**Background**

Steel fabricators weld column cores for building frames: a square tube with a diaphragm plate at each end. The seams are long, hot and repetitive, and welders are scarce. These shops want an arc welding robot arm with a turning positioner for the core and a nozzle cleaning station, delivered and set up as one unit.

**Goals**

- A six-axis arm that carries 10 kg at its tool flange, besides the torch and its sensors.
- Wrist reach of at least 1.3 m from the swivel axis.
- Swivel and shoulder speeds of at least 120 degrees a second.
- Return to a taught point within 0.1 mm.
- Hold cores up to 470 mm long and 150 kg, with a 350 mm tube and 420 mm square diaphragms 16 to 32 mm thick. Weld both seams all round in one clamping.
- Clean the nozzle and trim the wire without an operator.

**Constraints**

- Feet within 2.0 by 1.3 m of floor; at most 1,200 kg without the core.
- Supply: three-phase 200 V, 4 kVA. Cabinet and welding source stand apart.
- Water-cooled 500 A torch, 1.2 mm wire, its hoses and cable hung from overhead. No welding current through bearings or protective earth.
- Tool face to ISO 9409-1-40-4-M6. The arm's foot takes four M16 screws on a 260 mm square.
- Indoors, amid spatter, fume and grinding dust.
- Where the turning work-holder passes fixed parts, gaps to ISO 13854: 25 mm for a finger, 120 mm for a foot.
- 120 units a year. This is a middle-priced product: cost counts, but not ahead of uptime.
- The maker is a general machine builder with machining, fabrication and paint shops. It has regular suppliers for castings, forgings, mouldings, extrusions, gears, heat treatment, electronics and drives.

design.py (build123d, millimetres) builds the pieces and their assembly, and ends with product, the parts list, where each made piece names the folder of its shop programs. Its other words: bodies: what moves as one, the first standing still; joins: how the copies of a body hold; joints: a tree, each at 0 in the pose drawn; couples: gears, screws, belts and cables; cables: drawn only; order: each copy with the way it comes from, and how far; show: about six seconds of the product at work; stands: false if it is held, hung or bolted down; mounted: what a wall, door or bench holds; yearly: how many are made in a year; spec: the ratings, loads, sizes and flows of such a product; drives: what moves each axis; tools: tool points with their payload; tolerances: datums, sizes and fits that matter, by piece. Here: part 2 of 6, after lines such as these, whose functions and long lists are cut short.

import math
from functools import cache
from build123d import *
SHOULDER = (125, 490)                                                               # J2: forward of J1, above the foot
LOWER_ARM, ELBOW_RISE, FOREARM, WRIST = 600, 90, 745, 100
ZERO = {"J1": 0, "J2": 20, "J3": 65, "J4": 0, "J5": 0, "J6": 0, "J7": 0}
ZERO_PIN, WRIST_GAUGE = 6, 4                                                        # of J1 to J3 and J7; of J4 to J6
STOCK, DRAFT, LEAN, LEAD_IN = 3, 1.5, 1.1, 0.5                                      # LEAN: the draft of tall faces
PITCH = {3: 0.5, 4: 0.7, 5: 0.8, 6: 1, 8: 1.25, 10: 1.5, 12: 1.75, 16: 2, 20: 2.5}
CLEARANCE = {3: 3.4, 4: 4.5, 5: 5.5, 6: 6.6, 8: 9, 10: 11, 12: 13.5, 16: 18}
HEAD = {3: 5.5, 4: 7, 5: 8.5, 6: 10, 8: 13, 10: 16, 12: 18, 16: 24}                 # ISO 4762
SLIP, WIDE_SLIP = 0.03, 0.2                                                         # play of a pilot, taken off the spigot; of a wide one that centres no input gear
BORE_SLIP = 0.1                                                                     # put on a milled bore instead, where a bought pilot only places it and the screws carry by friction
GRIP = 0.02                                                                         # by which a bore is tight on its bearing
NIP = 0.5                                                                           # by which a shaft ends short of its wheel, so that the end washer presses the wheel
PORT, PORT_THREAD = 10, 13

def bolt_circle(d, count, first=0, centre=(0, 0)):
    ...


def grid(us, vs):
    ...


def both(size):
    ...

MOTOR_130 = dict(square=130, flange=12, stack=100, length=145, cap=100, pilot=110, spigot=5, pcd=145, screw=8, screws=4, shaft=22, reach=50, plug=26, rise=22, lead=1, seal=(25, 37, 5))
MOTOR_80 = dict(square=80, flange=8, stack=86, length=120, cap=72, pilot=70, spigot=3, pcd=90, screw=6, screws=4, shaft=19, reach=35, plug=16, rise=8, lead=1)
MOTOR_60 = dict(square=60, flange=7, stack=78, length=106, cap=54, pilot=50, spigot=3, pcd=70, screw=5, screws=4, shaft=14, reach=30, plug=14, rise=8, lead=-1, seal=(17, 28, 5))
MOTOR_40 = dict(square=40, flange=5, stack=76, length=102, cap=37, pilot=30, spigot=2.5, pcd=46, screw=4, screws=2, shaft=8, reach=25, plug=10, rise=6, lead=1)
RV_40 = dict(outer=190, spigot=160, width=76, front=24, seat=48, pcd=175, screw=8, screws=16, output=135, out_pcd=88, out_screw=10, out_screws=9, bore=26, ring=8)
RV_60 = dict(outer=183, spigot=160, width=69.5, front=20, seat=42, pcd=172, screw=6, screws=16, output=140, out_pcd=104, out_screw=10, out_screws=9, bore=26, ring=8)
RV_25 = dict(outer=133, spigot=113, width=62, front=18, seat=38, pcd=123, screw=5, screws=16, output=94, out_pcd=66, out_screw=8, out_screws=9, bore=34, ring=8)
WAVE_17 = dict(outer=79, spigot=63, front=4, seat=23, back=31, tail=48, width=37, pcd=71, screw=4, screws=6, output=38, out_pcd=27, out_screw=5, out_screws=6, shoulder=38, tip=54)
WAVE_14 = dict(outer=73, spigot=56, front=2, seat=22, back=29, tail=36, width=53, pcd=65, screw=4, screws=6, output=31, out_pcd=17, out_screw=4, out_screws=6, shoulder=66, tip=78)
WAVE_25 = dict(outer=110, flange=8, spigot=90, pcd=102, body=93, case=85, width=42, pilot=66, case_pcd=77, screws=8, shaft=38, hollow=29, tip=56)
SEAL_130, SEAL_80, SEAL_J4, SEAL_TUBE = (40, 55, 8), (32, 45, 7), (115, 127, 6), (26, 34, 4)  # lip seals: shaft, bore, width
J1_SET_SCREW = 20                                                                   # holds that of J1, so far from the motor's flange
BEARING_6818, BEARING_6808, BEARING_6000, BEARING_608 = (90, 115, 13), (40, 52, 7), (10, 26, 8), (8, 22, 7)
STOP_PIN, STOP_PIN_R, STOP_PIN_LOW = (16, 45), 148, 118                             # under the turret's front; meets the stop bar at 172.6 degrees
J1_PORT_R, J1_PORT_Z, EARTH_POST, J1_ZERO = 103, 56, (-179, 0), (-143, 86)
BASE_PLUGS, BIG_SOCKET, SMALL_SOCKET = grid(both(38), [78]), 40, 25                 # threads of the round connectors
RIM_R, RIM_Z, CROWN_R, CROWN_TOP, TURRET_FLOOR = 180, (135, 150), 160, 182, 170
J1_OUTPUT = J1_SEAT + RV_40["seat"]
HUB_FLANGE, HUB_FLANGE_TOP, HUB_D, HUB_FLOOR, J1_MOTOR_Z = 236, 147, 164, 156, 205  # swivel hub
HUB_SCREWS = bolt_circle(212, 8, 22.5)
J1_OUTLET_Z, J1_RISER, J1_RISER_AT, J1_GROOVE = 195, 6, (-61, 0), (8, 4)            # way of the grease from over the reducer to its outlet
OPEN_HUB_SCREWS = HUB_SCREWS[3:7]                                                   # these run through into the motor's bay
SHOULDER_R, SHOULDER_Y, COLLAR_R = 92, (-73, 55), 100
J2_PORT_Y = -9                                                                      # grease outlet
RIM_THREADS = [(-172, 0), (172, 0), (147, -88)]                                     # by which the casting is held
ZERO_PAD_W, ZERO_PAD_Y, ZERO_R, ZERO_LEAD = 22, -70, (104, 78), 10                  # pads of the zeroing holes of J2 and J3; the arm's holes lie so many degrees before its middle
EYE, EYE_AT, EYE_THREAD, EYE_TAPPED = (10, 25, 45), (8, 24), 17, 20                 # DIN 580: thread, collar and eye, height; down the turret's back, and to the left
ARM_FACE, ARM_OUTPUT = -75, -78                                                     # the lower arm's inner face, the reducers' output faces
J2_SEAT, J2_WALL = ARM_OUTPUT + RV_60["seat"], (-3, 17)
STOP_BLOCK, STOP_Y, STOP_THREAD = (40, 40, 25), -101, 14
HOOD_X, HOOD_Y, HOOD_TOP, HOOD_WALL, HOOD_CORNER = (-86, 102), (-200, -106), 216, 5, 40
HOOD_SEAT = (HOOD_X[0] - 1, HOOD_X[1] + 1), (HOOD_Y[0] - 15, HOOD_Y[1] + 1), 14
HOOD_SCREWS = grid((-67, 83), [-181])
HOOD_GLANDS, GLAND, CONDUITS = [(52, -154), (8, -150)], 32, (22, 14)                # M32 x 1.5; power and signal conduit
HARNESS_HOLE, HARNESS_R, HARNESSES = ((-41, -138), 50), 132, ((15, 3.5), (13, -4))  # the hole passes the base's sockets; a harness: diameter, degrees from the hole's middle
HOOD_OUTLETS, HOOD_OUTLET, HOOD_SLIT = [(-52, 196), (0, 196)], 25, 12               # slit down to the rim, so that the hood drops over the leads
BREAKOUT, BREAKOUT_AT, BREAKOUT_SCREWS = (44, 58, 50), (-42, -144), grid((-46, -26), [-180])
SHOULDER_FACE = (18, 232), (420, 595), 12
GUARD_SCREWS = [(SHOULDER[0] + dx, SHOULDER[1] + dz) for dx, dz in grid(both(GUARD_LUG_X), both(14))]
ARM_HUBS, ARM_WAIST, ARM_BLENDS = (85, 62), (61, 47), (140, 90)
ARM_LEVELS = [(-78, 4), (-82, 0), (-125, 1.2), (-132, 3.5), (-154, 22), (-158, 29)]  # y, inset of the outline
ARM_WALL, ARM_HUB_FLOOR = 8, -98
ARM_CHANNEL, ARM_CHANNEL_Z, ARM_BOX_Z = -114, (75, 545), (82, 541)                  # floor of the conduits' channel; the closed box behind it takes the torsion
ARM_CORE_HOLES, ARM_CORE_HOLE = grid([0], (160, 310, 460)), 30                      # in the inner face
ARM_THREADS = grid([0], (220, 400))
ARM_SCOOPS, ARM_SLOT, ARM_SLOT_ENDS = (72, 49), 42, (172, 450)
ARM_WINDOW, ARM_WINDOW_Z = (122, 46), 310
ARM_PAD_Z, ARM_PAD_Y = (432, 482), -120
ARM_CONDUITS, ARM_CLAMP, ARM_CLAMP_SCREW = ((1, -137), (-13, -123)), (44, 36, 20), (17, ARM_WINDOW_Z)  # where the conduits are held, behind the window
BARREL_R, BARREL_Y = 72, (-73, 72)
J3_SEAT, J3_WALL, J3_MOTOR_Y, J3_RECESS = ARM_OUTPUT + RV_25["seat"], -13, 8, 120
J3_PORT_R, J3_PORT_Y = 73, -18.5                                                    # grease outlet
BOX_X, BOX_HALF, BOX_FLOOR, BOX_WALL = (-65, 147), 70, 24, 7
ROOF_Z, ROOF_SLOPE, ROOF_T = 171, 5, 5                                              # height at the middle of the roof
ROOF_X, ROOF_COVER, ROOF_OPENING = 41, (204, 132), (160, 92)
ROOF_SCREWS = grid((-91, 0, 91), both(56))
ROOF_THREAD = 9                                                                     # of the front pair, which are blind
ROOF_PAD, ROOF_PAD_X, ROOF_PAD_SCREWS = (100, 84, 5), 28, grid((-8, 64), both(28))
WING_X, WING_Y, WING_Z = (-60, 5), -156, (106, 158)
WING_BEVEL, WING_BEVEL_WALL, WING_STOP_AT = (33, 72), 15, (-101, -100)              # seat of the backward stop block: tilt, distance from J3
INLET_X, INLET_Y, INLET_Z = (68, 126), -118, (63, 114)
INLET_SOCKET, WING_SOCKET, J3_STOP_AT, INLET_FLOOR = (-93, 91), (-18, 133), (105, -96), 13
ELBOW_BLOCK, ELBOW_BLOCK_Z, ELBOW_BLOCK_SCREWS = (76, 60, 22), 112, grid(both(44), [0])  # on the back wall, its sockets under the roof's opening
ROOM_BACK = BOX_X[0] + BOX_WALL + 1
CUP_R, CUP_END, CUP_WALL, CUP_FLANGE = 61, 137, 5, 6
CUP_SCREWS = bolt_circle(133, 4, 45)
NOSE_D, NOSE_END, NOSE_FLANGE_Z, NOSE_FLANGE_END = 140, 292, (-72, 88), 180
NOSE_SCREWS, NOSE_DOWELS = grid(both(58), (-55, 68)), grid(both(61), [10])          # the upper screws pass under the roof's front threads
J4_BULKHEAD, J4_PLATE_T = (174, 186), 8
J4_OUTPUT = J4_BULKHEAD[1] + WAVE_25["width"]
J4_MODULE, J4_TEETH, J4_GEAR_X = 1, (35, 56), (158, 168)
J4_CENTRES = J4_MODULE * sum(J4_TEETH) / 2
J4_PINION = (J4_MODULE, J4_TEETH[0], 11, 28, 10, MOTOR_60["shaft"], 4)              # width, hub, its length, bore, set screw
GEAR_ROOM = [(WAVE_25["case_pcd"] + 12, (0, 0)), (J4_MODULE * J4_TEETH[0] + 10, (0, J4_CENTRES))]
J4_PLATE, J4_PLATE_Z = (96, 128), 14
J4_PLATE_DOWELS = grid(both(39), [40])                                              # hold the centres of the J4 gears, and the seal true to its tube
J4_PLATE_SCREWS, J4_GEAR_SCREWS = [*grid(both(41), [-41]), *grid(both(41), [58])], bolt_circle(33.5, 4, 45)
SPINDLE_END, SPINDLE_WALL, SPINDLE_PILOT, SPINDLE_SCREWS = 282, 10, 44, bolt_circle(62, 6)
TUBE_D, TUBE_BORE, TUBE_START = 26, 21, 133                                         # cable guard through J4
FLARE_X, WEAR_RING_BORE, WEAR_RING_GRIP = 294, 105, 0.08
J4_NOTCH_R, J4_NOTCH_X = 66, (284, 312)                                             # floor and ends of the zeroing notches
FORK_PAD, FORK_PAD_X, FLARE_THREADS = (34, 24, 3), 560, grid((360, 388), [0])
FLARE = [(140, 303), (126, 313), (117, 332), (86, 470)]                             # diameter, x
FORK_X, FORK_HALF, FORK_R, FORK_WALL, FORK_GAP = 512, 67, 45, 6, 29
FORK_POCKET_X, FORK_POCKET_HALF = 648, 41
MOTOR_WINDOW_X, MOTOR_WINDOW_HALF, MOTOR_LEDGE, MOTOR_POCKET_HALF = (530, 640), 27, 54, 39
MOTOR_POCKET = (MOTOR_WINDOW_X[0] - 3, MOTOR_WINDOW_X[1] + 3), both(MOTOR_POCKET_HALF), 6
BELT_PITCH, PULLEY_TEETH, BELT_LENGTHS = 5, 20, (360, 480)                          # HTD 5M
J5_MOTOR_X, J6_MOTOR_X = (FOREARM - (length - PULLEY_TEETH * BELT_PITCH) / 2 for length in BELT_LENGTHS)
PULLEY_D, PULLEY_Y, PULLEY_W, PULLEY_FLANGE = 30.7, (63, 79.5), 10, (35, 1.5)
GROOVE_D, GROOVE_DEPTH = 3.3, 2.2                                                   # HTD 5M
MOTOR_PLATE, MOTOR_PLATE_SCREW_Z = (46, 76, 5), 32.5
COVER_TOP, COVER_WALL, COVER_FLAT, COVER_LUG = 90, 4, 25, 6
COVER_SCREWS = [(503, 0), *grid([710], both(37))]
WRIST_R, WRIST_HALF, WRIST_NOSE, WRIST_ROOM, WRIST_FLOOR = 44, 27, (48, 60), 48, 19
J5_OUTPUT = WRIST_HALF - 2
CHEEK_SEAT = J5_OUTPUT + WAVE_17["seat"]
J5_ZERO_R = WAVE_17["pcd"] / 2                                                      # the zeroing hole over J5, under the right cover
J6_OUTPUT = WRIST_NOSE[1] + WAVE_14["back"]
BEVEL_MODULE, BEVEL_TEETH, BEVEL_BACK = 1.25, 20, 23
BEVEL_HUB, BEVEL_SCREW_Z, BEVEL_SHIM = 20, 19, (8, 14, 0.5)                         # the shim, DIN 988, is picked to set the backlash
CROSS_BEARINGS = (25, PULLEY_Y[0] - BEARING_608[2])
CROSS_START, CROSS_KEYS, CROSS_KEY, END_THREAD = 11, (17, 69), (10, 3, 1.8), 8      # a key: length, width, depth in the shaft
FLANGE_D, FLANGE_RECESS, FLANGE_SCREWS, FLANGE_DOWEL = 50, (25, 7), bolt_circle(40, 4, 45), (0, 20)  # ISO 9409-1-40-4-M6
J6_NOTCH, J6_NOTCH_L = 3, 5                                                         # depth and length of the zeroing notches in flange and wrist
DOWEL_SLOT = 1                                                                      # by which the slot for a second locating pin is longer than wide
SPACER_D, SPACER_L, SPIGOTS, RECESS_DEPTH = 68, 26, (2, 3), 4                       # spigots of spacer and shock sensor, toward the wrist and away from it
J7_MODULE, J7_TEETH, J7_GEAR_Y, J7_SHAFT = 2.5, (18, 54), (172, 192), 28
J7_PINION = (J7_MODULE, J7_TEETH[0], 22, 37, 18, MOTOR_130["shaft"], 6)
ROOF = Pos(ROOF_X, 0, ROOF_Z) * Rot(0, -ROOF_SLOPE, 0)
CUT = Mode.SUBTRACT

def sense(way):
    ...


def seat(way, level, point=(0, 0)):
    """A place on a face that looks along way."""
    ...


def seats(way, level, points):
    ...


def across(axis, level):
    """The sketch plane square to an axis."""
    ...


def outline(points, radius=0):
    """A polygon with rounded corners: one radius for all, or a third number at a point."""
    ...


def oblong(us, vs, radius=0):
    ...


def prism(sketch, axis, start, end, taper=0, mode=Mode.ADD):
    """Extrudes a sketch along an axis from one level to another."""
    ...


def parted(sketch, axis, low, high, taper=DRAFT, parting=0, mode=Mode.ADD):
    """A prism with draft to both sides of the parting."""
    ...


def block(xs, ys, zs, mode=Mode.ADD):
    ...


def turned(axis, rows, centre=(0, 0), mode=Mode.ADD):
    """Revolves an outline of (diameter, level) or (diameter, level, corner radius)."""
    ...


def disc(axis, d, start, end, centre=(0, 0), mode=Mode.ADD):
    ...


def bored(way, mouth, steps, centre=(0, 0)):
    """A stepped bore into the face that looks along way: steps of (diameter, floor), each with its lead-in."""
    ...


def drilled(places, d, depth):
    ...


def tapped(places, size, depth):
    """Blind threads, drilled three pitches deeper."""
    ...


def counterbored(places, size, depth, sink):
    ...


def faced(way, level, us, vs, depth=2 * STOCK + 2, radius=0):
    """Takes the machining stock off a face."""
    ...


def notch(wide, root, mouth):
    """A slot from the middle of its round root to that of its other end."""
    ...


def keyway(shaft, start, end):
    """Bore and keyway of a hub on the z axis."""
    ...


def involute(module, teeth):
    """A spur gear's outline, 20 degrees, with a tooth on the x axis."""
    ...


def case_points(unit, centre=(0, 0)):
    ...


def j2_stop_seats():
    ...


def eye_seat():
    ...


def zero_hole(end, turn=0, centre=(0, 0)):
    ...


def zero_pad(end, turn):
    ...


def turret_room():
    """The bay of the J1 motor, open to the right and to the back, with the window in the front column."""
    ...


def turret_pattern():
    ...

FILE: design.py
@cache
def turret_casting():
    with BuildPart() as part:
        add(turret_pattern())
        add(turret_room(), mode=CUT)
    return part.part


@cache
def shoulder_pockets():
    """The two ends of the J2 bore, as cast."""
    wide, narrow, motor = RV_60["outer"] + 2 - 2 * STOCK, RV_60["spigot"] - 2 * STOCK, MOTOR_130["pilot"] - 2 * STOCK
    right, left = SHOULDER_Y[0] - 2 * STOCK, SHOULDER_Y[1] + 2 * STOCK
    with BuildPart() as part:
        turned("Y", [(0, right), (wide, right), (wide - 3, J2_SEAT - STOCK, 4), (narrow, J2_SEAT - STOCK), (narrow - 2, J2_WALL[0] - STOCK, 4), (0, J2_WALL[0] - STOCK)], SHOULDER)
        turned("Y", [(0, left), (motor, left), (motor - 3, J2_WALL[1] + STOCK, 4), (0, J2_WALL[1] + STOCK)], SHOULDER)
    return part.part


def j2_port():
    return seat("+Z", SHOULDER[1] + COLLAR_R, (SHOULDER[0], J2_PORT_Y))


def make_turret():
    with BuildPart() as part:
        add(turret_casting())
        faced("-Z", RIM_Z[0], both(2 * RIM_R), both(2 * RIM_R))
        bored("-Z", RIM_Z[0], [(HUB_FLANGE, HUB_FLANGE_TOP)])
        tapped(seats("-Z", HUB_FLANGE_TOP, HUB_SCREWS), 8, 15)
        drilled(seats("-Z", HUB_FLANGE_TOP, OPEN_HUB_SCREWS), 6.8, TURRET_FLOOR + 2 - HUB_FLANGE_TOP)
        drilled(seats("-Z", RIM_Z[0], RIM_THREADS), 8, RIM_Z[1] - RIM_Z[0] + 2)
        drilled([seat("-Z", RIM_Z[0], J1_ZERO)], ZERO_PIN, RIM_Z[1] - RIM_Z[0] + 3)
        drilled([seat("-Y", ZERO_PAD_Y, zero_hole(0, ZERO["J2"], SHOULDER))], ZERO_PIN, 14)
        tapped([eye_seat()], EYE[0], EYE_TAPPED)
        drilled([seat("-Z", RIM_Z[0], (STOP_PIN_R, 0))], STOP_PIN[0] - 2 * GRIP, STOP_PIN_LOW + STOP_PIN[1] - RIM_Z[0])
        faced("+Z", RIM_Z[1], *HOOD_SEAT[:2], CROWN_TOP + 8 - RIM_Z[1], HOOD_SEAT[2])
        drilled(seats("+Z", RIM_Z[1], HOOD_SCREWS), 5, RIM_Z[1] - RIM_Z[0])
        drilled(seats("+Z", RIM_Z[1], BREAKOUT_SCREWS), 4, RIM_Z[1] - RIM_Z[0])
        drilled([seat("+Z", RIM_Z[1], HARNESS_HOLE[0])], HARNESS_HOLE[1], RIM_Z[1] - RIM_Z[0])
        disc("Y", 2 * COLLAR_R + 6, SHOULDER_Y[0], SHOULDER_Y[0] - 2 * STOCK, SHOULDER, CUT)
        faced("+Y", SHOULDER_Y[1], *SHOULDER_FACE[:2], 20, SHOULDER_FACE[2])
        bored("-Y", SHOULDER_Y[0], [(RV_60["outer"] + 2, J2_SEAT), (RV_60["spigot"], J2_WALL[0])], SHOULDER)
        tapped(seats("-Y", J2_SEAT, case_points(RV_60, SHOULDER)), RV_60["screw"], 15)
        bored("+Y", SHOULDER_Y[1], [(MOTOR_130["pilot"], J2_WALL[1]), (SEAL_130[1], J2_WALL[1] - SEAL_130[2]), (SEAL_130[0] + 4, J2_WALL[0])], SHOULDER)
        tapped(seats("+Y", SHOULDER_Y[1], bolt_circle(MOTOR_130["pcd"], 4, 45, SHOULDER)), MOTOR_130["screw"], 16)
        tapped(seats("+Y", SHOULDER_Y[1], GUARD_SCREWS), 6, 13)
        tapped(j2_stop_seats(), 8, STOP_THREAD)
        drilled([j2_port()], PORT, COLLAR_R - RV_60["spigot"] / 2 + 1)
    return part.part


def hub_access():
    """The way of the key to the set screw of the J1 input gear, which stays on its bearing when the motor is lifted out."""
    return seat("-Y", -HUB_D / 2, (0, J1_MOTOR_Z - J1_SET_SCREW))


def j1_outlet():
    """Air and old grease leave over the reducer, toward the turret's open back."""
    return seat("-X", -HUB_D / 2, (0, J1_OUTLET_Z))


def make_swivel_hub():
    """Joins the turret to the J1 reducer, and carries the J1 motor and its shaft seal."""
    c = LEAD_IN
    with BuildPart() as part:
        turned("Z", [(0, RIM_Z[0]), (HUB_FLANGE - WIDE_SLIP, RIM_Z[0]), (HUB_FLANGE - WIDE_SLIP, HUB_FLANGE_TOP - c), (HUB_FLANGE - WIDE_SLIP - 2 * c, HUB_FLANGE_TOP),
                     (HUB_D, HUB_FLANGE_TOP), (HUB_D, J1_MOTOR_Z - 1), (HUB_D - 2, J1_MOTOR_Z), (0, J1_MOTOR_Z)])
        bored("-Z", RIM_Z[0], [(RV_40["output"], J1_OUTPUT)])
        bored("+Z", J1_MOTOR_Z, [(MOTOR_130["pilot"], HUB_FLOOR), (SEAL_130[1], HUB_FLOOR - SEAL_130[2]), (SEAL_130[0] + 4, J1_OUTPUT)])
        drilled(seats("+Z", HUB_FLOOR, bolt_circle(RV_40["out_pcd"], RV_40["out_screws"])), CLEARANCE[RV_40["out_screw"]], HUB_FLOOR - J1_OUTPUT)
        drilled(seats("-Z", RIM_Z[0], HUB_SCREWS), CLEARANCE[8], HUB_FLANGE_TOP - RIM_Z[0])
        tapped(seats("+Z", J1_MOTOR_Z, bolt_circle(MOTOR_130["pcd"], 4, 45)), MOTOR_130["screw"], 18)
        drilled([hub_access()], PORT, (HUB_D - MOTOR_130["pilot"]) / 2 + 1)
        prism(notch(J1_GROOVE[0], J1_RISER_AT, (0, 0)), "Z", J1_OUTPUT, J1_OUTPUT + J1_GROOVE[1], mode=CUT)
        drilled([seat("-Z", J1_OUTPUT, J1_RISER_AT)], J1_RISER, J1_OUTLET_Z + PORT / 2 - J1_OUTPUT)
        drilled([j1_outlet()], PORT, PORT_THREAD)
        drilled([j1_outlet()], PORT - PITCH[PORT], HUB_D / 2 + J1_RISER_AT[0] - 1)
    return part.part


def hood_plan(inset=0):
    (x0, x1), (y0, y1) = HOOD_X, HOOD_Y
    return outline([(x0 + inset, y0 + inset, HOOD_CORNER - inset), (x1 - inset, y0 + inset, HOOD_CORNER - inset), (x1 - inset, y1 - inset, 14 - inset), (x0 + inset, y1 - inset, 14 - inset)])


@cache
def hood_casting():
    low = RIM_Z[1] - 2
    with BuildPart() as part:
        prism(hood_plan(), "Z", low, HOOD_TOP, DRAFT)
        fillet(part.edges().group_by(Axis.Z)[-1], 6)
        with BuildSketch(mode=Mode.PRIVATE) as room:
            add(hood_plan(HOOD_WALL))
            with Locations(*HOOD_SCREWS):
                Circle(8, mode=CUT)
            fillet([v for v in room.vertices() if min(math.dist((v.X, v.Y), at) for at in HOOD_SCREWS) < 8.1], 5)
        with BuildPart(mode=CUT) as hollow:
            prism(room.sketch, "Z", low, HOOD_TOP - HOOD_WALL, DRAFT)
            fillet(hollow.edges().group_by(Axis.Z)[-1], 3)
    return part.part


def make_cable_hood():
    """Covers the place where the J1 harness comes up and branches; it slides up the conduits."""
    with BuildPart() as part:
        add(hood_casting())
        faced("-Z", RIM_Z[1], both(RIM_R), both(2 * RIM_R))
        counterbored(seats("+Z", HOOD_TOP, HOOD_SCREWS), 5, HOOD_TOP - RIM_Z[1], 3)
        drilled(seats("+Z", HOOD_TOP, HOOD_GLANDS), GLAND, HOOD_WALL)
        drilled(seats("+Y", HOOD_Y[1], HOOD_OUTLETS), HOOD_OUTLET, 2 * HOOD_WALL)
        for x, z in HOOD_OUTLETS:
            block((x - HOOD_SLIT / 2, x + HOOD_SLIT / 2), (HOOD_Y[1] - 2 * HOOD_WALL, HOOD_Y[1]), (RIM_Z[1], z), CUT)
    return part.part


# ---- Lower arm ------------------------------------------------------------------------------------------------
def arm_outline(inset):
    with BuildSketch() as sketch:
        Circle(ARM_HUBS[0] - inset)
        with Locations((0, LOWER_ARM)):
            Circle(ARM_HUBS[1] - inset)
        low, high = (half - inset for half in ARM_WAIST)
        add(outline([(-low, 0), (low, 0), (high, LOWER_ARM), (-high, LOWER_ARM)]))
        for end, radius in enumerate(ARM_BLENDS):
            fillet([v for v in sketch.vertices() if 5 < abs(v.Y - end * LOWER_ARM) < ARM_HUBS[end] - inset], radius + inset)
    return sketch.sketch


@cache
def arm_body():
    with BuildPart() as part:
        loft([across("Y", y) * arm_outline(inset) for y, inset in ARM_LEVELS], ruled=True)
        for end, radius in enumerate(ARM_HUBS):
            turned("Y", [(0, -86), (2 * radius - 9, -86), (2 * radius - 11, ARM_FACE + STOCK), (0, ARM_FACE + STOCK)], (0, end * LOWER_ARM))
        prism(oblong((30, ARM_WAIST[1] + 7), ARM_PAD_Z, 3), "Y", ARM_LEVELS[1][0], ARM_PAD_Y, DRAFT)
    return part.part


def arm_scoop(end):
    """The keyhole round a hub's screws; its slot lets the conduits into the arm."""
    toward = 1 - 2 * end
    r, tip, half = ARM_SCOOPS[end], abs(ARM_SLOT_ENDS[end] - end * LOWER_ARM), ARM_SLOT / 2
    neck = (r - half * math.cos(math.radians(35))) / math.sin(math.radians(35))
    with BuildSketch() as sketch:
        Circle(r)
        a, b = r * math.cos(math.radians(35)), toward * r * math.sin(math.radians(35))
        add(outline([(a, b), (half, toward * neck, 60), (half, toward * tip, half - 1), (-half, toward * tip, half - 1), (-half, toward * neck, 60), (-a, b)]))
    return Pos(0, end * LOWER_ARM) * sketch.sketch


def arm_inside(ends):
    """The outline between the side walls, from one height to another."""
    side = [(ARM_WAIST[0] + (ARM_WAIST[1] - ARM_WAIST[0]) * z / LOWER_ARM - ARM_WALL - 1, z) for z in ends]
    return outline([*side, *((-x, z) for x, z in side[::-1])])


@cache
def arm_box():
    """The closed hollow behind the channel, with the prints of its core."""
    inner = ARM_LEVELS[0][0] - ARM_WALL
    with BuildPart() as part:
        prism(arm_inside(ARM_BOX_Z), "Y", ARM_CHANNEL + ARM_WALL, inner)
        fillet(part.edges(), 6)
        for hole in ARM_CORE_HOLES:
            disc("Y", ARM_CORE_HOLE, inner - 2, inner + 38, hole)
    return part.part


@cache
def arm_room():
    outer = ARM_LEVELS[-1][0] + ARM_WALL
    with BuildPart() as part:
        prism(arm_inside(ARM_CHANNEL_Z), "Y", ARM_CHANNEL, outer)
        chamfer(part.edges().group_by(Axis.Y)[0].sort_by(SortBy.LENGTH)[-2:], 22)
        fillet(part.edges().sort_by(SortBy.LENGTH)[-6:], 6)
        for end in (0, 1):
            prism(arm_scoop(end), "Y", ARM_CHANNEL, outer - 35)
            disc("Y", 2 * ARM_SCOOPS[end] - 4, ARM_HUB_FLOOR - 2, ARM_CHANNEL, (0, end * LOWER_ARM))
        with BuildSketch(across("Y", outer + 10)):
            with Locations((0, ARM_WINDOW_Z)):
                SlotOverall(*ARM_WINDOW, rotation=90)
        extrude(amount=45)
    return part.part


@cache
def arm_casting():
    with BuildPart() as part:
        add(arm_body())
        add(arm_room(), mode=CUT)
        add(arm_box(), mode=CUT)
    return part.part


def screw_seat(unit):
    return unit["out_pcd"] + HEAD[unit["out_screw"]] + 6


def make_lower_arm():
    with BuildPart() as part:
        add(arm_casting())
        faced("+Y", ARM_FACE, both(100), (-100, LOWER_ARM + 100))
        for end, unit in enumerate((RV_60, RV_25)):
            centre = (0, end * LOWER_ARM)
            bored("+Y", ARM_FACE, [(unit["output"] + BORE_SLIP, ARM_OUTPUT)], centre)
            disc("Y", screw_seat(unit), ARM_HUB_FLOOR, ARM_HUB_FLOOR - 3, centre, CUT)
            drilled(seats("-Y", ARM_HUB_FLOOR, bolt_circle(unit["out_pcd"], unit["out_screws"], 0, centre)), CLEARANCE[unit["out_screw"]], ARM_OUTPUT - ARM_HUB_FLOOR)
            drilled([seat("-Y", ARM_HUB_FLOOR, centre)], PORT, ARM_OUTPUT - ARM_HUB_FLOOR)      # grease inlet, and the key's way to the draw screw
            drilled([seat("+Y", ARM_LEVELS[0][0], zero_hole(end, 0, centre))], ZERO_PIN, ARM_LEVELS[0][0] - ARM_CHANNEL)
        drilled([seat("-Y", ARM_CHANNEL, ARM_CLAMP_SCREW), *seats("-Y", ARM_LEVELS[-1][0], ARM_THREADS)], 5, ARM_WALL)
    return part.part


# ---- Elbow ----------------------------------------------------------------------------------------------------
def roof_at(x):
    return ROOF_Z + (x - ROOF_X) * math.tan(math.radians(ROOF_SLOPE))


def wing_outline(xs, zs, inset, radius):
    """Its lower back corner is bevelled."""
    tilt, level = math.radians(WING_BEVEL[0]), WING_BEVEL[1] + inset
    bevel = [(xs[0], (level - xs[0] * math.sin(tilt)) / math.cos(tilt)), ((level - zs[0] * math.cos(tilt)) / math.sin(tilt), zs[0])]
    return outline([*((*point, 3) for point in bevel), (xs[1], zs[0]), (xs[1], zs[1]), (xs[0], zs[1])], radius)


@cache
def elbow_body():
    back, front = BOX_X[0], BOX_X[1] + STOCK + 2
    with BuildPart() as part:
        side = [(back, BOX_FLOOR + 8, 10), (front, BOX_FLOOR - 2, 4), (front, roof_at(front) + STOCK + 2, 4), (back, roof_at(back) + STOCK + 2, 4)]
        parted(outline(side), "Y", -BOX_HALF, BOX_HALF, LEAN)
        right, left = BARREL_Y[0] - STOCK, BARREL_Y[1] + STOCK
        turned("Y", [(0, right), (2 * BARREL_R, right), (2 * BARREL_R + 3, 0), (2 * BARREL_R, left), (0, left)])
        prism(wing_outline(WING_X, WING_Z, 0, 6), "Y", -BOX_HALF + 3, WING_Y, LEAN)
        parted(zero_pad(1, ZERO["J3"]), "Y", ZERO_PAD_Y, 15, LEAN)
        prism(oblong(INLET_X, INLET_Z, 5), "Y", -BOX_HALF + 3, INLET_Y, LEAN)
    return part.part


@cache
def elbow_room():
    back, front, wall = ROOM_BACK, BOX_X[1] - 24, BOX_WALL
    with BuildPart() as part:
        inside = [(back, BOX_FLOOR + wall + 8), (front, BOX_FLOOR + wall + 1), (front, roof_at(front) - 13), (back, roof_at(back) - 13)]
        prism(outline(inside, 6), "Y", wall - BOX_HALF, BOX_HALF - wall)
        disc("Y", 2 * BARREL_R, -BOX_HALF, BOX_HALF, mode=CUT)
        prism(oblong(both(J4_PLATE[0] / 2 + 2), (ELBOW_RISE + J4_PLATE_Z - J4_PLATE[1] / 2 - 2, ELBOW_RISE + J4_PLATE_Z + J4_PLATE[1] / 2 + 2), 8), "X", front - 12, BOX_X[1] + 40)
        with BuildSketch(Plane(ROOF).offset(-20)):
            RectangleRounded(*ROOF_OPENING, 12)
        extrude(amount=55)
        prism(wing_outline((WING_X[0] + wall + 1, WING_X[1] - wall), (WING_Z[0] + wall + 1, WING_Z[1] - wall - 1), WING_BEVEL_WALL, 5), "Y", 0, WING_Y + wall)
        prism(oblong((INLET_X[0] + wall + 2, INLET_X[1] - wall), (INLET_Z[0] + INLET_FLOOR, INLET_Z[1] - wall), 5), "Y", 0, INLET_Y + wall)
        turned("Y", [(0, J3_MOTOR_Y + STOCK), (J3_RECESS - 2 * STOCK, J3_MOTOR_Y + STOCK, 4), (J3_RECESS - 2 * STOCK, BARREL_Y[1] + 35), (0, BARREL_Y[1] + 35)])
        prism(oblong(both(20), (26, 60), 8), "Z", 40, BARREL_R + 12)                       # way of the J3 cables
    return part.part


@cache
def elbow_pocket():
    wide, narrow, right = RV_25["outer"] + 1 - 2 * STOCK, RV_25["spigot"] - 2 * STOCK, BARREL_Y[0] - 2 * STOCK
    with BuildPart() as part:
        turned("Y", [(0, right), (wide, right), (wide - 3, J3_SEAT - STOCK, 4), (narrow, J3_SEAT - STOCK), (narrow - 2, J3_WALL - STOCK, 4), (0, J3_WALL - STOCK)])
    return part.part


@cache
def elbow_casting():
    with BuildPart() as part:
        add(elbow_body())
        add(elbow_room(), mode=CUT)
        add(elbow_pocket(), mode=CUT)
    return part.part


def elbow_seats():
    """The J3 stop blocks under the inlet and under the wing, the power socket behind the inlet, the signal socket in the wing's end."""
    def run(y):
        return (3 - BOX_HALF - y) * math.tan(math.radians(LEAN))

    return (Pos(*J3_STOP_AT, INLET_Z[0] + run(J3_STOP_AT[1])) * Rot(180 - LEAN, 0, 0),
            Rot(0, WING_BEVEL[0], 0) * Pos(*WING_STOP_AT, WING_BEVEL[1] + run(WING_STOP_AT[1])) * Rot(180 - LEAN, 0, 0),
            Pos(INLET_X[0] + run(INLET_SOCKET[0]), *INLET_SOCKET) * Rot(0, 0, LEAN) * Rot(0, -90, 0),
            seat("-Y", WING_Y, WING_SOCKET))


def elbow_block_seats():
    return seats("-X", BOX_X[0], [(y, ELBOW_BLOCK_Z + z) for y, z in ELBOW_BLOCK_SCREWS])


def j3_port():
    return seat("-Z", -J3_PORT_R, (0, J3_PORT_Y))


def hole_and_slot(dowels, rise=0):
    """The hole for the first of two dowels of the J4 housing, and the slot for the second."""
    (y0, z0), (y1, z1) = dowels
    return (y0, z0 + rise), grid([y1 + end for end in both(DOWEL_SLOT / 2)], [z1 + rise])


def elbow_dowels():
    return hole_and_slot(NOSE_DOWELS, ELBOW_RISE)


def make_elbow_housing():
    with BuildPart() as part:
        add(elbow_casting())
        for level, out in zip(BARREL_Y, both(1)):
            disc("Y", 2 * BARREL_R + 6, level, level + out * 2 * STOCK, mode=CUT)
        bored("-Y", BARREL_Y[0], [(RV_25["outer"] + 1, J3_SEAT), (RV_25["spigot"], J3_WALL)])
        tapped(seats("-Y", J3_SEAT, case_points(RV_25)), RV_25["screw"], 13)
        pilot = J3_MOTOR_Y - 5
        bored("+Y", BARREL_Y[1], [(J3_RECESS, J3_MOTOR_Y), (MOTOR_80["pilot"], pilot), (SEAL_80[1], pilot - SEAL_80[2]), (SEAL_80[0] + 4, J3_WALL)])
        tapped(seats("+Y", J3_MOTOR_Y, bolt_circle(MOTOR_80["pcd"], 4, 45)), MOTOR_80["screw"], 14)
        tapped(seats("+Y", BARREL_Y[1], CUP_SCREWS), 4, 12)
        faced("+X", BOX_X[1], both(100), (0, 220))
        tapped(seats("+X", BOX_X[1], [(y, z + ELBOW_RISE) for y, z in NOSE_SCREWS]), 8, 18)
        hole, slot = elbow_dowels()
        drilled([seat("+X", BOX_X[1], hole)], 6, 10)
        prism(notch(6, *slot), "X", BOX_X[1] - 10, BOX_X[1], mode=CUT)
        with BuildSketch(Plane(ROOF)):
            Rectangle(300, 2 * BOX_HALF + 2)
        extrude(amount=12, mode=CUT)
        drilled([ROOF * Pos(*at) for at in ROOF_SCREWS[:-2]], 5, 14)
        tapped([ROOF * Pos(*at) for at in ROOF_SCREWS[-2:]], 5, ROOF_THREAD)
        drilled(elbow_seats()[:2], 8, WING_BEVEL_WALL + 1)
        drilled(elbow_seats()[2:], SMALL_SOCKET, 12)
        drilled(elbow_block_seats(), 4, ROOM_BACK - BOX_X[0])
        drilled([seat("-Y", ZERO_PAD_Y, zero_hole(1, ZERO["J3"]))], ZERO_PIN, 14)
        drilled([j3_port() * Pos(0, 0, 1)], PORT, J3_PORT_R - RV_25["spigot"] / 2 + 2)
    return part.part


def make_roof_cover():
    with BuildPart() as part:
        with BuildSketch():
            RectangleRounded(*ROOF_COVER, 6)
        extrude(amount=ROOF_T)
        drilled(seats("+Z", ROOF_T, ROOF_SCREWS), CLEARANCE[5], ROOF_T)
        drilled(seats("+Z", ROOF_T, ROOF_PAD_SCREWS), 5, ROOF_T)
    return part.part


def make_roof_pad():
    """The plate on which the sensors' junction box rides."""
    with BuildPart() as part:
        with BuildSketch():
            with Locations((ROOF_PAD_X, 0)):
                RectangleRounded(*ROOF_PAD[:2], 14)
        extrude(amount=ROOF_PAD[2])
        drilled(seats("+Z", ROOF_PAD[2], ROOF_PAD_SCREWS), CLEARANCE[5], ROOF_PAD[2])
    return part.part


@cache
def cup_casting():
    y, r = BARREL_Y[1], CUP_R
    with BuildPart() as part:
        turned("Y", [(0, CUP_END), (2 * r - 2, CUP_END, 14), (2 * r + 1, y + CUP_FLANGE + 1, 2), (2 * BARREL_R - 1, y + CUP_FLANGE + 1, 2), (2 * BARREL_R, y - 2),
                     (2 * (r - CUP_WALL) + 2, y - 2), (2 * (r - CUP_WALL) - 2, CUP_END - CUP_WALL, 9), (0, CUP_END - CUP_WALL)])
    return part.part


def make_motor_cup():
    """Covers the tail of the J3 motor."""
    with BuildPart() as part:
        add(cup_casting())
        faced("-Y", BARREL_Y[1], both(80), both(80))
        counterbored(seats("+Y", BARREL_Y[1] + 2 * CUP_FLANGE, CUP_SCREWS), 4, 2 * CUP_FLANGE, CUP_FLANGE)
    return part.part


@cache
def nose_casting():
    back, end = BOX_X[1] - STOCK, NOSE_END + STOCK
    room = WAVE_25["outer"] + 2 - 2 * STOCK
    with BuildPart() as part:
        prism(oblong(both(BOX_HALF + 2.5), NOSE_FLANGE_Z, 10), "X", back, NOSE_FLANGE_END, LEAN)
        turned("X", [(0, back + 8), (NOSE_D + 2, back + 8), (NOSE_D + 2, NOSE_FLANGE_END - 2), (NOSE_D - 2.5, end), (0, end)])
        prism(oblong((-NOSE_D / 2 - 1.5, -30), both(25), 4), "X", NOSE_FLANGE_END - 4, 268, LEAN)                # pad of the rating plate
        turned("X", [(0, end + 1), (room + 2, end + 1), (room - 4, J4_BULKHEAD[1] + STOCK, 4), (0, J4_BULKHEAD[1] + STOCK)], mode=CUT)
    return part.part


def rim_notch(floor):
    """Root and mouth of a zeroing notch in the right side of a rim."""
    return (-floor - WRIST_GAUGE / 2, 0), (-floor - 2 * WRIST_GAUGE, 0)


def make_j4_housing():
    """Carries the J4 reducer, its gear stage and the forearm's front bearing."""
    with BuildPart() as part:
        add(nose_casting())
        faced("+X", NOSE_END, both(100), both(100))
        faced("-X", BOX_X[1], both(100), both(100))
        seal, bearing = NOSE_END - SEAL_J4[2] - 1, SPINDLE_END - BEARING_6818[2] - 2
        bored("+X", NOSE_END, [(SEAL_J4[1], seal), (BEARING_6818[1] - GRIP, bearing), (WAVE_25["outer"] + 2, J4_BULKHEAD[1]), (WAVE_25["pilot"], J4_BULKHEAD[0])])
        for d, centre in GEAR_ROOM:
            disc("X", d, BOX_X[1], J4_BULKHEAD[0], centre, CUT)
        drilled(seats("-X", J4_BULKHEAD[0], bolt_circle(WAVE_25["case_pcd"], WAVE_25["screws"], 22.5)), CLEARANCE[4], J4_BULKHEAD[1] - J4_BULKHEAD[0])
        counterbored(seats("+X", NOSE_FLANGE_END, NOSE_SCREWS), 8, NOSE_FLANGE_END - BOX_X[1], 9)
        drilled(seats("-X", BOX_X[1], NOSE_DOWELS), 6, 12)
        drilled(seats("-X", BOX_X[1], J4_PLATE_DOWELS), 6 - GRIP, 12)
        tapped(seats("-X", BOX_X[1], J4_PLATE_SCREWS), 5, 13)
        prism(notch(WRIST_GAUGE, *rim_notch(J4_NOTCH_R)), "X", J4_NOTCH_X[0], NOSE_END, mode=CUT)
    return part.part


# ---- Forearm and wrist ----------------------------------------------------------------------------------------
def cheek_outline(inset=0, start=FORK_X):
    """Side view of the fork and of its covers."""
    r = FORK_R - inset
    return outline([(start + inset, -r, max(14 - inset, 3)), (FOREARM + r, -r, r - 0.01), (FOREARM + r, r, r - 0.01), (start + inset, r, max(14 - inset, 3))])

@cache
def forearm_body():
    side, (neck, neck_x) = FORK_HALF + STOCK + 1, FLARE[-1]
    with BuildPart() as part:
        prism(cheek_outline(), "Y", -side, side)
        start = SPINDLE_END - STOCK - 1
        turned("X", [(0, start), (WEAR_RING_BORE + 2 * STOCK, start), (WEAR_RING_BORE + 2 * STOCK, FLARE_X - 2 * STOCK), (FLARE[0][0], FLARE_X - STOCK),
                     (*FLARE[0], 9), (*FLARE[1], 25), (*FLARE[2], 60), FLARE[3], (0, neck_x)])
        with BuildPart() as throat:
            for x, wide, high, corner in ((neck_x - 22, neck - 2, neck - 2, 41), (neck_x + 5, neck + 4, neck, 36), (neck_x + 26, neck + 18, neck + 1, 26), (FORK_X + 10, 2 * FORK_HALF - 2, neck + 2, 12)):
                with BuildSketch(Plane.YZ.offset(x)):
                    RectangleRounded(wide, high, corner)
            loft()
        prism(Pos(*COVER_SCREWS[0]) * outline([(-8, -8, 7), (20, -12), (20, 12), (-8, 8, 7)]), "Y", -side, side)
        prism(Pos(FORK_PAD_X, 0) * centred(FORK_PAD, 4), "Z", FORK_R - 1, FORK_R + FORK_PAD[2], 5)
        parted(oblong((start, FOREARM + FORK_R + 10), both(side)), "Z", -FLARE[0][0], FLARE[0][0], LEAN, mode=Mode.INTERSECT)
        with BuildPart(mode=CUT):
            mouth = FOREARM + FORK_R + 10
            parted(oblong((FORK_POCKET_X, mouth), both(FORK_POCKET_HALF), 30), "Z", -FORK_R - 5, FORK_R + 5, -DRAFT)
            disc("Y", 2 * FORK_R - 1, -FORK_HALF, FORK_HALF, (FOREARM, 0), CUT)
            block((FOREARM, mouth + 5), both(FORK_HALF), both(FORK_R + 6), CUT)
            parted(oblong((FORK_POCKET_X + 30, mouth), both(FORK_GAP)), "Z", -FORK_R - 5, FORK_R + 5, -DRAFT)
    return part.part


@cache
def forearm_room():
    wall, (neck, neck_x) = FORK_WALL, FLARE[-1]
    with BuildPart() as part:
        turned("X", [(0, SPINDLE_END - 40), (SPINDLE_PILOT - 8, SPINDLE_END - 40), (SPINDLE_PILOT - 8, FLARE_X + 10), (FLARE[2][0] - 2 * wall, FLARE_X + 10, 10),
                     (FLARE[2][0] - 2 * wall, FLARE[2][1]), (neck - 2 * wall, neck_x), (neck - 2 * wall, FORK_X + 20), (0, FORK_X + 20)])
        prism(oblong((FORK_X + 8, FORK_POCKET_X - wall - 2), both(FORK_R - wall), 8), "Y", 10 - MOTOR_LEDGE, MOTOR_LEDGE - 10)
        prism(oblong(MOTOR_WINDOW_X, both(MOTOR_WINDOW_HALF), 5), "Y", -FORK_HALF - 30, FORK_HALF + 30)
    return part.part


@cache
def cheek_room():
    """The two bores of J5, as cast."""
    wide, narrow, step, end = WAVE_17["outer"] + 1 - 2 * STOCK, WAVE_17["spigot"] - 2 * STOCK, CHEEK_SEAT + STOCK, FORK_HALF + 30
    with BuildPart() as part:
        turned("Y", [(0, -end), (wide, -end), (wide, -step), (narrow, -step), (narrow, step), (wide, step), (wide, end), (0, end)], (FOREARM, 0))
    return part.part


@cache
def forearm_casting():
    with BuildPart() as part:
        add(forearm_body())
        add(forearm_room(), mode=CUT)
        add(cheek_room(), mode=CUT)
    return part.part


def make_forearm():
    with BuildPart() as part:
        add(forearm_casting())
        land, step = WEAR_RING_BORE + WEAR_RING_GRIP, BEARING_6818[0] + 6
        turned("X", [(0, SPINDLE_END - 6), (160, SPINDLE_END - 6), (160, FLARE_X), (land, FLARE_X), (land, SPINDLE_END + 2), (step, SPINDLE_END + 2), (step, SPINDLE_END), (0, SPINDLE_END)], mode=CUT)
        bored("-X", SPINDLE_END, [(SPINDLE_PILOT, SPINDLE_END + 5)])
        tapped(seats("-X", SPINDLE_END, SPINDLE_SCREWS), 6, 15)
        for way, motor in (("+Y", J5_MOTOR_X), ("-Y", J6_MOTOR_X)):
            s = sense(way)
            faced(way, s * FORK_HALF, (FORK_X - 30, FOREARM + 60), both(60))
            bored(way, s * FORK_HALF, [(WAVE_17["outer"] + 1, s * CHEEK_SEAT), (WAVE_17["spigot"], s * (FORK_GAP - 1))], (FOREARM, 0))
            tapped(seats(way, s * CHEEK_SEAT, bolt_circle(WAVE_17["pcd"], WAVE_17["screws"], 0, (FOREARM, 0))), WAVE_17["screw"], 10)
            prism(oblong(*MOTOR_POCKET), "Y", s * MOTOR_LEDGE, s * FORK_HALF, mode=CUT)
            drilled(seats(way, s * MOTOR_LEDGE, grid([motor], both(MOTOR_PLATE_SCREW_Z))), 4, 12)
            tapped(seats(way, s * FORK_HALF, COVER_SCREWS), 4, 11)
        block((FLARE_X, J4_NOTCH_X[1]), (-FLARE[0][0] / 2 - 1, -J4_NOTCH_R), both(WRIST_GAUGE / 2), CUT)
        drilled([seat("-Y", -CHEEK_SEAT, (FOREARM, J5_ZERO_R))], WRIST_GAUGE, CHEEK_SEAT - WRIST_HALF)
        drilled(seats("-Y", -FLARE[2][0] / 2, FLARE_THREADS), 4, 20)
    return part.part


@cache
def cover_casting():
    low, knee, slope = FORK_HALF - 2, FORK_HALF + 9, FORK_R - COVER_FLAT
    with BuildPart() as part:
        loft([across("Y", y) * cheek_outline(inset) for y, inset in ((low, 0), (knee, 0.4), (knee + 3, 2), (COVER_TOP - 1, slope - 3), (COVER_TOP, slope))], ruled=True)
        prism(Pos(*COVER_SCREWS[0]) * outline([(-8, -8, 7), (12, -10), (12, 10), (-8, 8, 7)]), "Y", low, FORK_HALF + COVER_LUG + 1, DRAFT)
        inside = ((low, COVER_WALL), (knee, COVER_WALL + 0.6), (COVER_TOP - COVER_WALL, slope + 0.5))
        with BuildPart(mode=CUT):
            loft([across("Y", y) * cheek_outline(inset) for y, inset in inside], ruled=True)
            for at in COVER_SCREWS[1:]:
                turned("Y", [(0, low), (15, low), (17, COVER_TOP), (0, COVER_TOP)], at, CUT)
    return part.part


def make_belt_cover():
    with BuildPart() as part:
        add(cover_casting())
        faced("-Y", FORK_HALF, (FORK_X - 30, FOREARM + 60), both(60))
        counterbored(seats("+Y", COVER_TOP, COVER_SCREWS), 4, COVER_TOP - FORK_HALF, COVER_TOP - FORK_HALF - COVER_LUG)
    return part.part


@cache
def wrist_body():
    half = WRIST_HALF + 2
    with BuildPart() as part:
        turned("Y", [(0, -half), (2 * WRIST_R - 2, -half), (2 * WRIST_R, 0), (2 * WRIST_R - 2, half), (0, half)])
        parted(oblong((0, WRIST_NOSE[0] + 4), both(33)), "Y", 1 - WRIST_HALF, WRIST_HALF - 1)
        nose = WAVE_14["outer"]
        with BuildPart():
            parted(oblong((WRIST_NOSE[0], WRIST_NOSE[1] + STOCK), both(nose)), "Y", -nose, nose)
            disc("X", nose, 0, WRIST, mode=Mode.INTERSECT)
    return part.part


@cache
def wrist_room():
    with BuildPart() as part:
        turned("Y", [(0, -WRIST_HALF - 30), (WRIST_ROOM - 7, -WRIST_HALF - 30), (WRIST_ROOM - 5, -WRIST_HALF), (WRIST_ROOM - 5, WRIST_FLOOR - 2, 4), (0, WRIST_FLOOR - 2)])
    return part.part


def make_wrist_housing():
    with BuildPart() as part:
        add(wrist_body())
        add(wrist_room(), mode=CUT)
        for side in both(1):
            disc("Y", 2 * WRIST_R + 4, side * WRIST_HALF, side * (WRIST_HALF + 3), mode=CUT)
        faced("+X", WRIST_NOSE[1], both(50), both(50))
        bored("-Y", -WRIST_HALF, [(BEARING_6808[1] - GRIP, BEARING_6808[2] + 0.5 - WRIST_HALF), (WRIST_ROOM, WRIST_FLOOR)])      # the reducer alone locates the wrist along J5
        bored("+Y", WRIST_HALF, [(WAVE_17["output"], J5_OUTPUT)])
        drilled(seats("-Y", WRIST_FLOOR, bolt_circle(WAVE_17["out_pcd"], WAVE_17["out_screws"], 30)), CLEARANCE[WAVE_17["out_screw"]], J5_OUTPUT - WRIST_FLOOR)
        bored("+X", WRIST_NOSE[1], [(WAVE_14["tail"], 14)])
        tapped(seats("+X", WRIST_NOSE[1], bolt_circle(WAVE_14["pcd"], WAVE_14["screws"], 30)), WAVE_14["screw"], 8)
        drilled([seat("-Y", -WRIST_HALF, (0, J5_ZERO_R))], WRIST_GAUGE, 8)
        prism(notch(WRIST_GAUGE, *rim_notch(WAVE_14["outer"] / 2 - J6_NOTCH)), "X", WRIST_NOSE[1] - J6_NOTCH_L, WRIST_NOSE[1], mode=CUT)
    return part.part


# ---- Turned pieces of the arm's drives -------------------------------------------------------------
def make_j4_spindle():
    """Along z: from the J4 reducer's output to the forearm."""
    c, length, bearing = LEAD_IN, SPINDLE_END - J4_OUTPUT, BEARING_6818
    step, journal, pilot = length - bearing[2], bearing[0] + 0.01, SPINDLE_PILOT - SLIP
    with BuildPart() as part:
        turned("Z", [(0, 0), (WAVE_25["outer"], 0), (WAVE_25["outer"], 10), (bearing[0] + 6, 10), (bearing[0] + 6, step), (journal, step), (journal, length - c),
                     (journal - 2 * c, length), (pilot, length), (pilot, length + 4 - c), (pilot - 2 * c, length + 4), (0, length + 4)])
        bored("-Z", 0, [(WAVE_25["spigot"], 5), (78, length - SPINDLE_WALL), (TUBE_D, length + 4)])
        drilled(seats("-Z", 0, bolt_circle(WAVE_25["pcd"], WAVE_25["screws"], 22.5)), 4, 10)
        drilled(seats("-Z", length - SPINDLE_WALL, SPINDLE_SCREWS), CLEARANCE[6], SPINDLE_WALL)
    return part.part


def make_wear_ring():
    """The hard land of the J4 seal, as large as the bearing that goes through the lip before it."""
    d, length = SEAL_J4[0], FLARE_X - SPINDLE_END - 2
    with BuildPart() as part:
        turned("Z", [(WEAR_RING_BORE, 0), (d - 1.5, 0), (d, 2), (d, length), (WEAR_RING_BORE + 2 * LEAD_IN, length), (WEAR_RING_BORE, length - LEAD_IN)])
    return part.part


def make_guard_tube():
    """Keeps the wrist's cables off the fast hollow shaft of the J4 reducer."""
    length, d = SPINDLE_END + 4 - TUBE_START, TUBE_D + 0.06
    with BuildPart() as part:
        turned("Z", [(TUBE_BORE + 2, 0), (d - 1, 0), (d, 0.5), (d, length - 0.5), (d - 1, length), (TUBE_BORE + 2, length), (TUBE_BORE, length - 1), (TUBE_BORE, 1)])
    return part.part


def make_j4_motor_plate():
    with BuildPart() as part:
        with BuildSketch():
            with Locations((0, J4_PLATE_Z)):
                RectangleRounded(*J4_PLATE, 8)
        extrude(amount=J4_PLATE_T)
        bored("-Z", 0, [(MOTOR_60["pilot"], 3.5), (40, J4_PLATE_T)], (0, J4_CENTRES))
        bored("+Z", J4_PLATE_T, [(SEAL_TUBE[1], J4_PLATE_T - SEAL_TUBE[2]), (TUBE_D + 2, 0)])
        drilled(seats("-Z", 0, bolt_circle(MOTOR_60["pcd"], 4, 45, (0, J4_CENTRES))), MOTOR_60["screw"], J4_PLATE_T)
        drilled(seats("-Z", 0, J4_PLATE_SCREWS), CLEARANCE[5], J4_PLATE_T)
        hole, slot = hole_and_slot(J4_PLATE_DOWELS)
        drilled([seat("-Z", 0, hole)], 6, J4_PLATE_T)
        prism(notch(6, *slot), "Z", 0, J4_PLATE_T, mode=CUT)
    return part.part


def pinion(module, teeth, width, hub, hub_length, shaft, screw):
    """Teeth from z = 0 up, the hub with its set screw below."""
    with BuildPart() as part:
        prism(involute(module, teeth), "Z", 0, width)
        disc("Z", hub, -hub_length, 0)
        keyway(shaft, -hub_length, width)
        drilled([seat("+Y", hub / 2, (0, -hub_length / 2))], screw, hub / 2)
    return part.part


def make_j4_pinion():
    return pinion(*J4_PINION)


def make_j7_pinion():
    return pinion(*J7_PINION)


def make_j4_gear():
    width, shaft_end = J4_GEAR_X[1] - J4_GEAR_X[0], J4_OUTPUT - WAVE_25["tip"] - J4_GEAR_X[0]
    with BuildPart() as part:
        prism(involute(J4_MODULE, J4_TEETH[1]), "Z", 0, width)
        disc("Z", 46, width, shaft_end + 3)
        bored("+Z", shaft_end + 3, [(WAVE_25["shaft"], shaft_end), (TUBE_D + 1.5, 0)])
        drilled(seats("-Z", 0, J4_GEAR_SCREWS), CLEARANCE[3], shaft_end)
    return part.part


def make_j7_gear():
    with BuildPart() as part:
        prism(involute(J7_MODULE, J7_TEETH[1]), "Z", 0, J7_GEAR_Y[1] - J7_GEAR_Y[0])
        keyway(J7_SHAFT, 0, J7_GEAR_Y[1] - J7_GEAR_Y[0])
    return part.part


def washer(d, screw, thick):
    with BuildPart() as part:
        with BuildSketch():
            Circle(d / 2)
            Circle(CLEARANCE[screw] / 2, mode=CUT)
        extrude(amount=thick)
    return part.part


def make_j7_end_washer():
    return washer(45, 8, 4)


def make_belt_flange():
    """End washer of a pulley, and the belt's outer guide."""
    return washer(PULLEY_FLANGE[0], 3, PULLEY_FLANGE[1])


def make_pulley():
    length = PULLEY_Y[1] - PULLEY_Y[0]
    teeth, (flange, t) = length - PULLEY_W, PULLEY_FLANGE
    with BuildPart() as part:
        turned("Z", [(0, 0), (10.5, 0), (10.5, 1), (18, 1), (18, teeth - t), (flange, teeth - t), (flange, teeth), (PULLEY_D, teeth), (PULLEY_D, length), (0, length)])
        with BuildSketch(Plane.XY.offset(teeth)):
            with PolarLocations(PULLEY_D / 2 - GROOVE_DEPTH + 3, PULLEY_TEETH):
                SlotOverall(6, GROOVE_D)
        extrude(amount=PULLEY_W, mode=CUT)
        keyway(8, 0, length)
    return part.part


def make_motor_plate():
    """Slides in its slots to tension a belt."""
    with BuildPart() as part:
        with BuildSketch():
            RectangleRounded(*MOTOR_PLATE[:2], 5)
            with Locations(*grid([0], both(MOTOR_PLATE_SCREW_Z))):
                SlotOverall(CLEARANCE[4] + 4, CLEARANCE[4], mode=CUT)
        extrude(amount=MOTOR_PLATE[2])
        bored("-Z", 0, [(MOTOR_40["pilot"], MOTOR_PLATE[2])])
        drilled(seats("-Z", 0, bolt_circle(MOTOR_40["pcd"], 2, 135)), MOTOR_40["screw"], MOTOR_PLATE[2])
    return part.part


def make_wrist_trunnion():
    """Carries the right side of the wrist, and in it the cross shaft of J6; it centres itself by its bearing before it is screwed tight. z is the distance from the forearm's middle."""
    c, (bore, _, wide), unit = LEAD_IN, BEARING_6808, WAVE_17
    nose, journal, body, back, end = WRIST_HALF - wide, bore + 0.01, unit["spigot"] - WIDE_SLIP, J5_OUTPUT + unit["back"], PULLEY_Y[0]
    with BuildPart() as part:
        turned("Z", [(0, nose), (journal - 2 * c, nose), (journal, nose + c), (journal, WRIST_HALF), (bore + 4, WRIST_HALF), (bore + 4, FORK_GAP), (body - 2 * c, FORK_GAP), (body, FORK_GAP + c),
                     (body, CHEEK_SEAT), (unit["outer"], CHEEK_SEAT), (unit["outer"], back), (unit["tail"], back), (unit["tail"], end), (0, end)])
        bored("-Z", nose, [(26, CROSS_BEARINGS[0]), (BEARING_608[1] - GRIP / 2, CROSS_BEARINGS[0] + BEARING_608[2])])
        bored("+Z", end, [(BEARING_608[1] - GRIP / 2, CROSS_BEARINGS[1])])
        disc("Z", 19, nose, end, mode=CUT)
        drilled(seats("+Z", back, bolt_circle(unit["pcd"], unit["screws"])), CLEARANCE[unit["screw"]], back - CHEEK_SEAT)
        drilled([seat("+Z", back, (0, J5_ZERO_R))], WRIST_GAUGE + 1.5, back - CHEEK_SEAT)
    return part.part


def make_bearing_spacer():
    """Between the inner rings of the cross shaft's bearings, so that the pulley's screw doesn't load their balls."""
    return make_ring(BEARING_608[0] + 0.2, 12, CROSS_BEARINGS[1] - CROSS_BEARINGS[0] - BEARING_608[2])


def make_cross_shaft():
    d, end, collar = BEARING_608[0], PULLEY_Y[1] - NIP, BEVEL_BACK + BEVEL_SHIM[2]
    with BuildPart() as part:
        turned("Z", [(0, CROSS_START), (d - 0.6, CROSS_START), (d, CROSS_START + 0.3), (d, collar), (10.5, collar), (10.5, CROSS_BEARINGS[0]), (d, CROSS_BEARINGS[0]), (d, end - 0.3), (d - 0.6, end), (0, end)])
        with BuildSketch(across("X", d / 2 - CROSS_KEY[2])):
            with Locations(*grid([0], CROSS_KEYS)):
                SlotOverall(*CROSS_KEY[:2], rotation=90)
        extrude(amount=CROSS_KEY[2], mode=CUT)
        tapped([seat("+Z", end)], 3, END_THREAD)
    return part.part


def make_tool_flange():
    """ISO 9409-1-40-4-M6; the face is z = 0."""
    c, t, d = LEAD_IN, WRIST - J6_OUTPUT, FLANGE_D - 0.02
    with BuildPart() as part:
        turned("Z", [(0, -t - 1), (d, -t - 1), (d, -c), (d - 2 * c, 0), (0, 0)])
        bored("+Z", 0, [(FLANGE_RECESS[0], -FLANGE_RECESS[1])])
        bored("-Z", -t - 1, [(WAVE_14["output"], -t)])
        drilled(seats("+Z", -FLANGE_RECESS[1], bolt_circle(WAVE_14["out_pcd"], WAVE_14["out_screws"])), CLEARANCE[4], t)
        drilled(seats("+Z", 0, [*FLANGE_SCREWS, FLANGE_DOWEL]), 6, t + 1)
        prism(notch(WRIST_GAUGE, *rim_notch(FLANGE_D / 2 - J6_NOTCH)), "Z", -J6_NOTCH_L, 0, mode=CUT)
    return part.part


# ---- Torch mount, stop blocks, motor guard --------------------------------------------------------------------
def flange_dowel_slot():
    x, y = FLANGE_DOWEL
    return grid([x], [y + end for end in both(DOWEL_SLOT / 2)])


def make_flange_spacer():
    """Carries the flange's ISO 9409-1-40-4-M6 face out, so that the bracket clears the wrist."""
    c, pilot, (inner, outer), top = LEAD_IN, FLANGE_RECESS[0] - SLIP, SPIGOTS, SPACER_L
    with BuildPart() as part:
        turned("Z", [(0, -inner), (pilot - 2 * c, -inner), (pilot, c - inner), (pilot, 0), (SPACER_D - 2, 0), (SPACER_D, 1), (SPACER_D, top - 1), (SPACER_D - 2, top),
                     (pilot, top), (pilot, top + outer - c), (pilot - 2 * c, top + outer), (0, top + outer)])
        drilled(seats("+Z", top, FLANGE_SCREWS), CLEARANCE[6], top)
        for levels in ((0, 7), (top - 7, top)):
            prism(notch(6.02, *flange_dowel_slot()), "Z", *levels, mode=CUT)
    return part.part
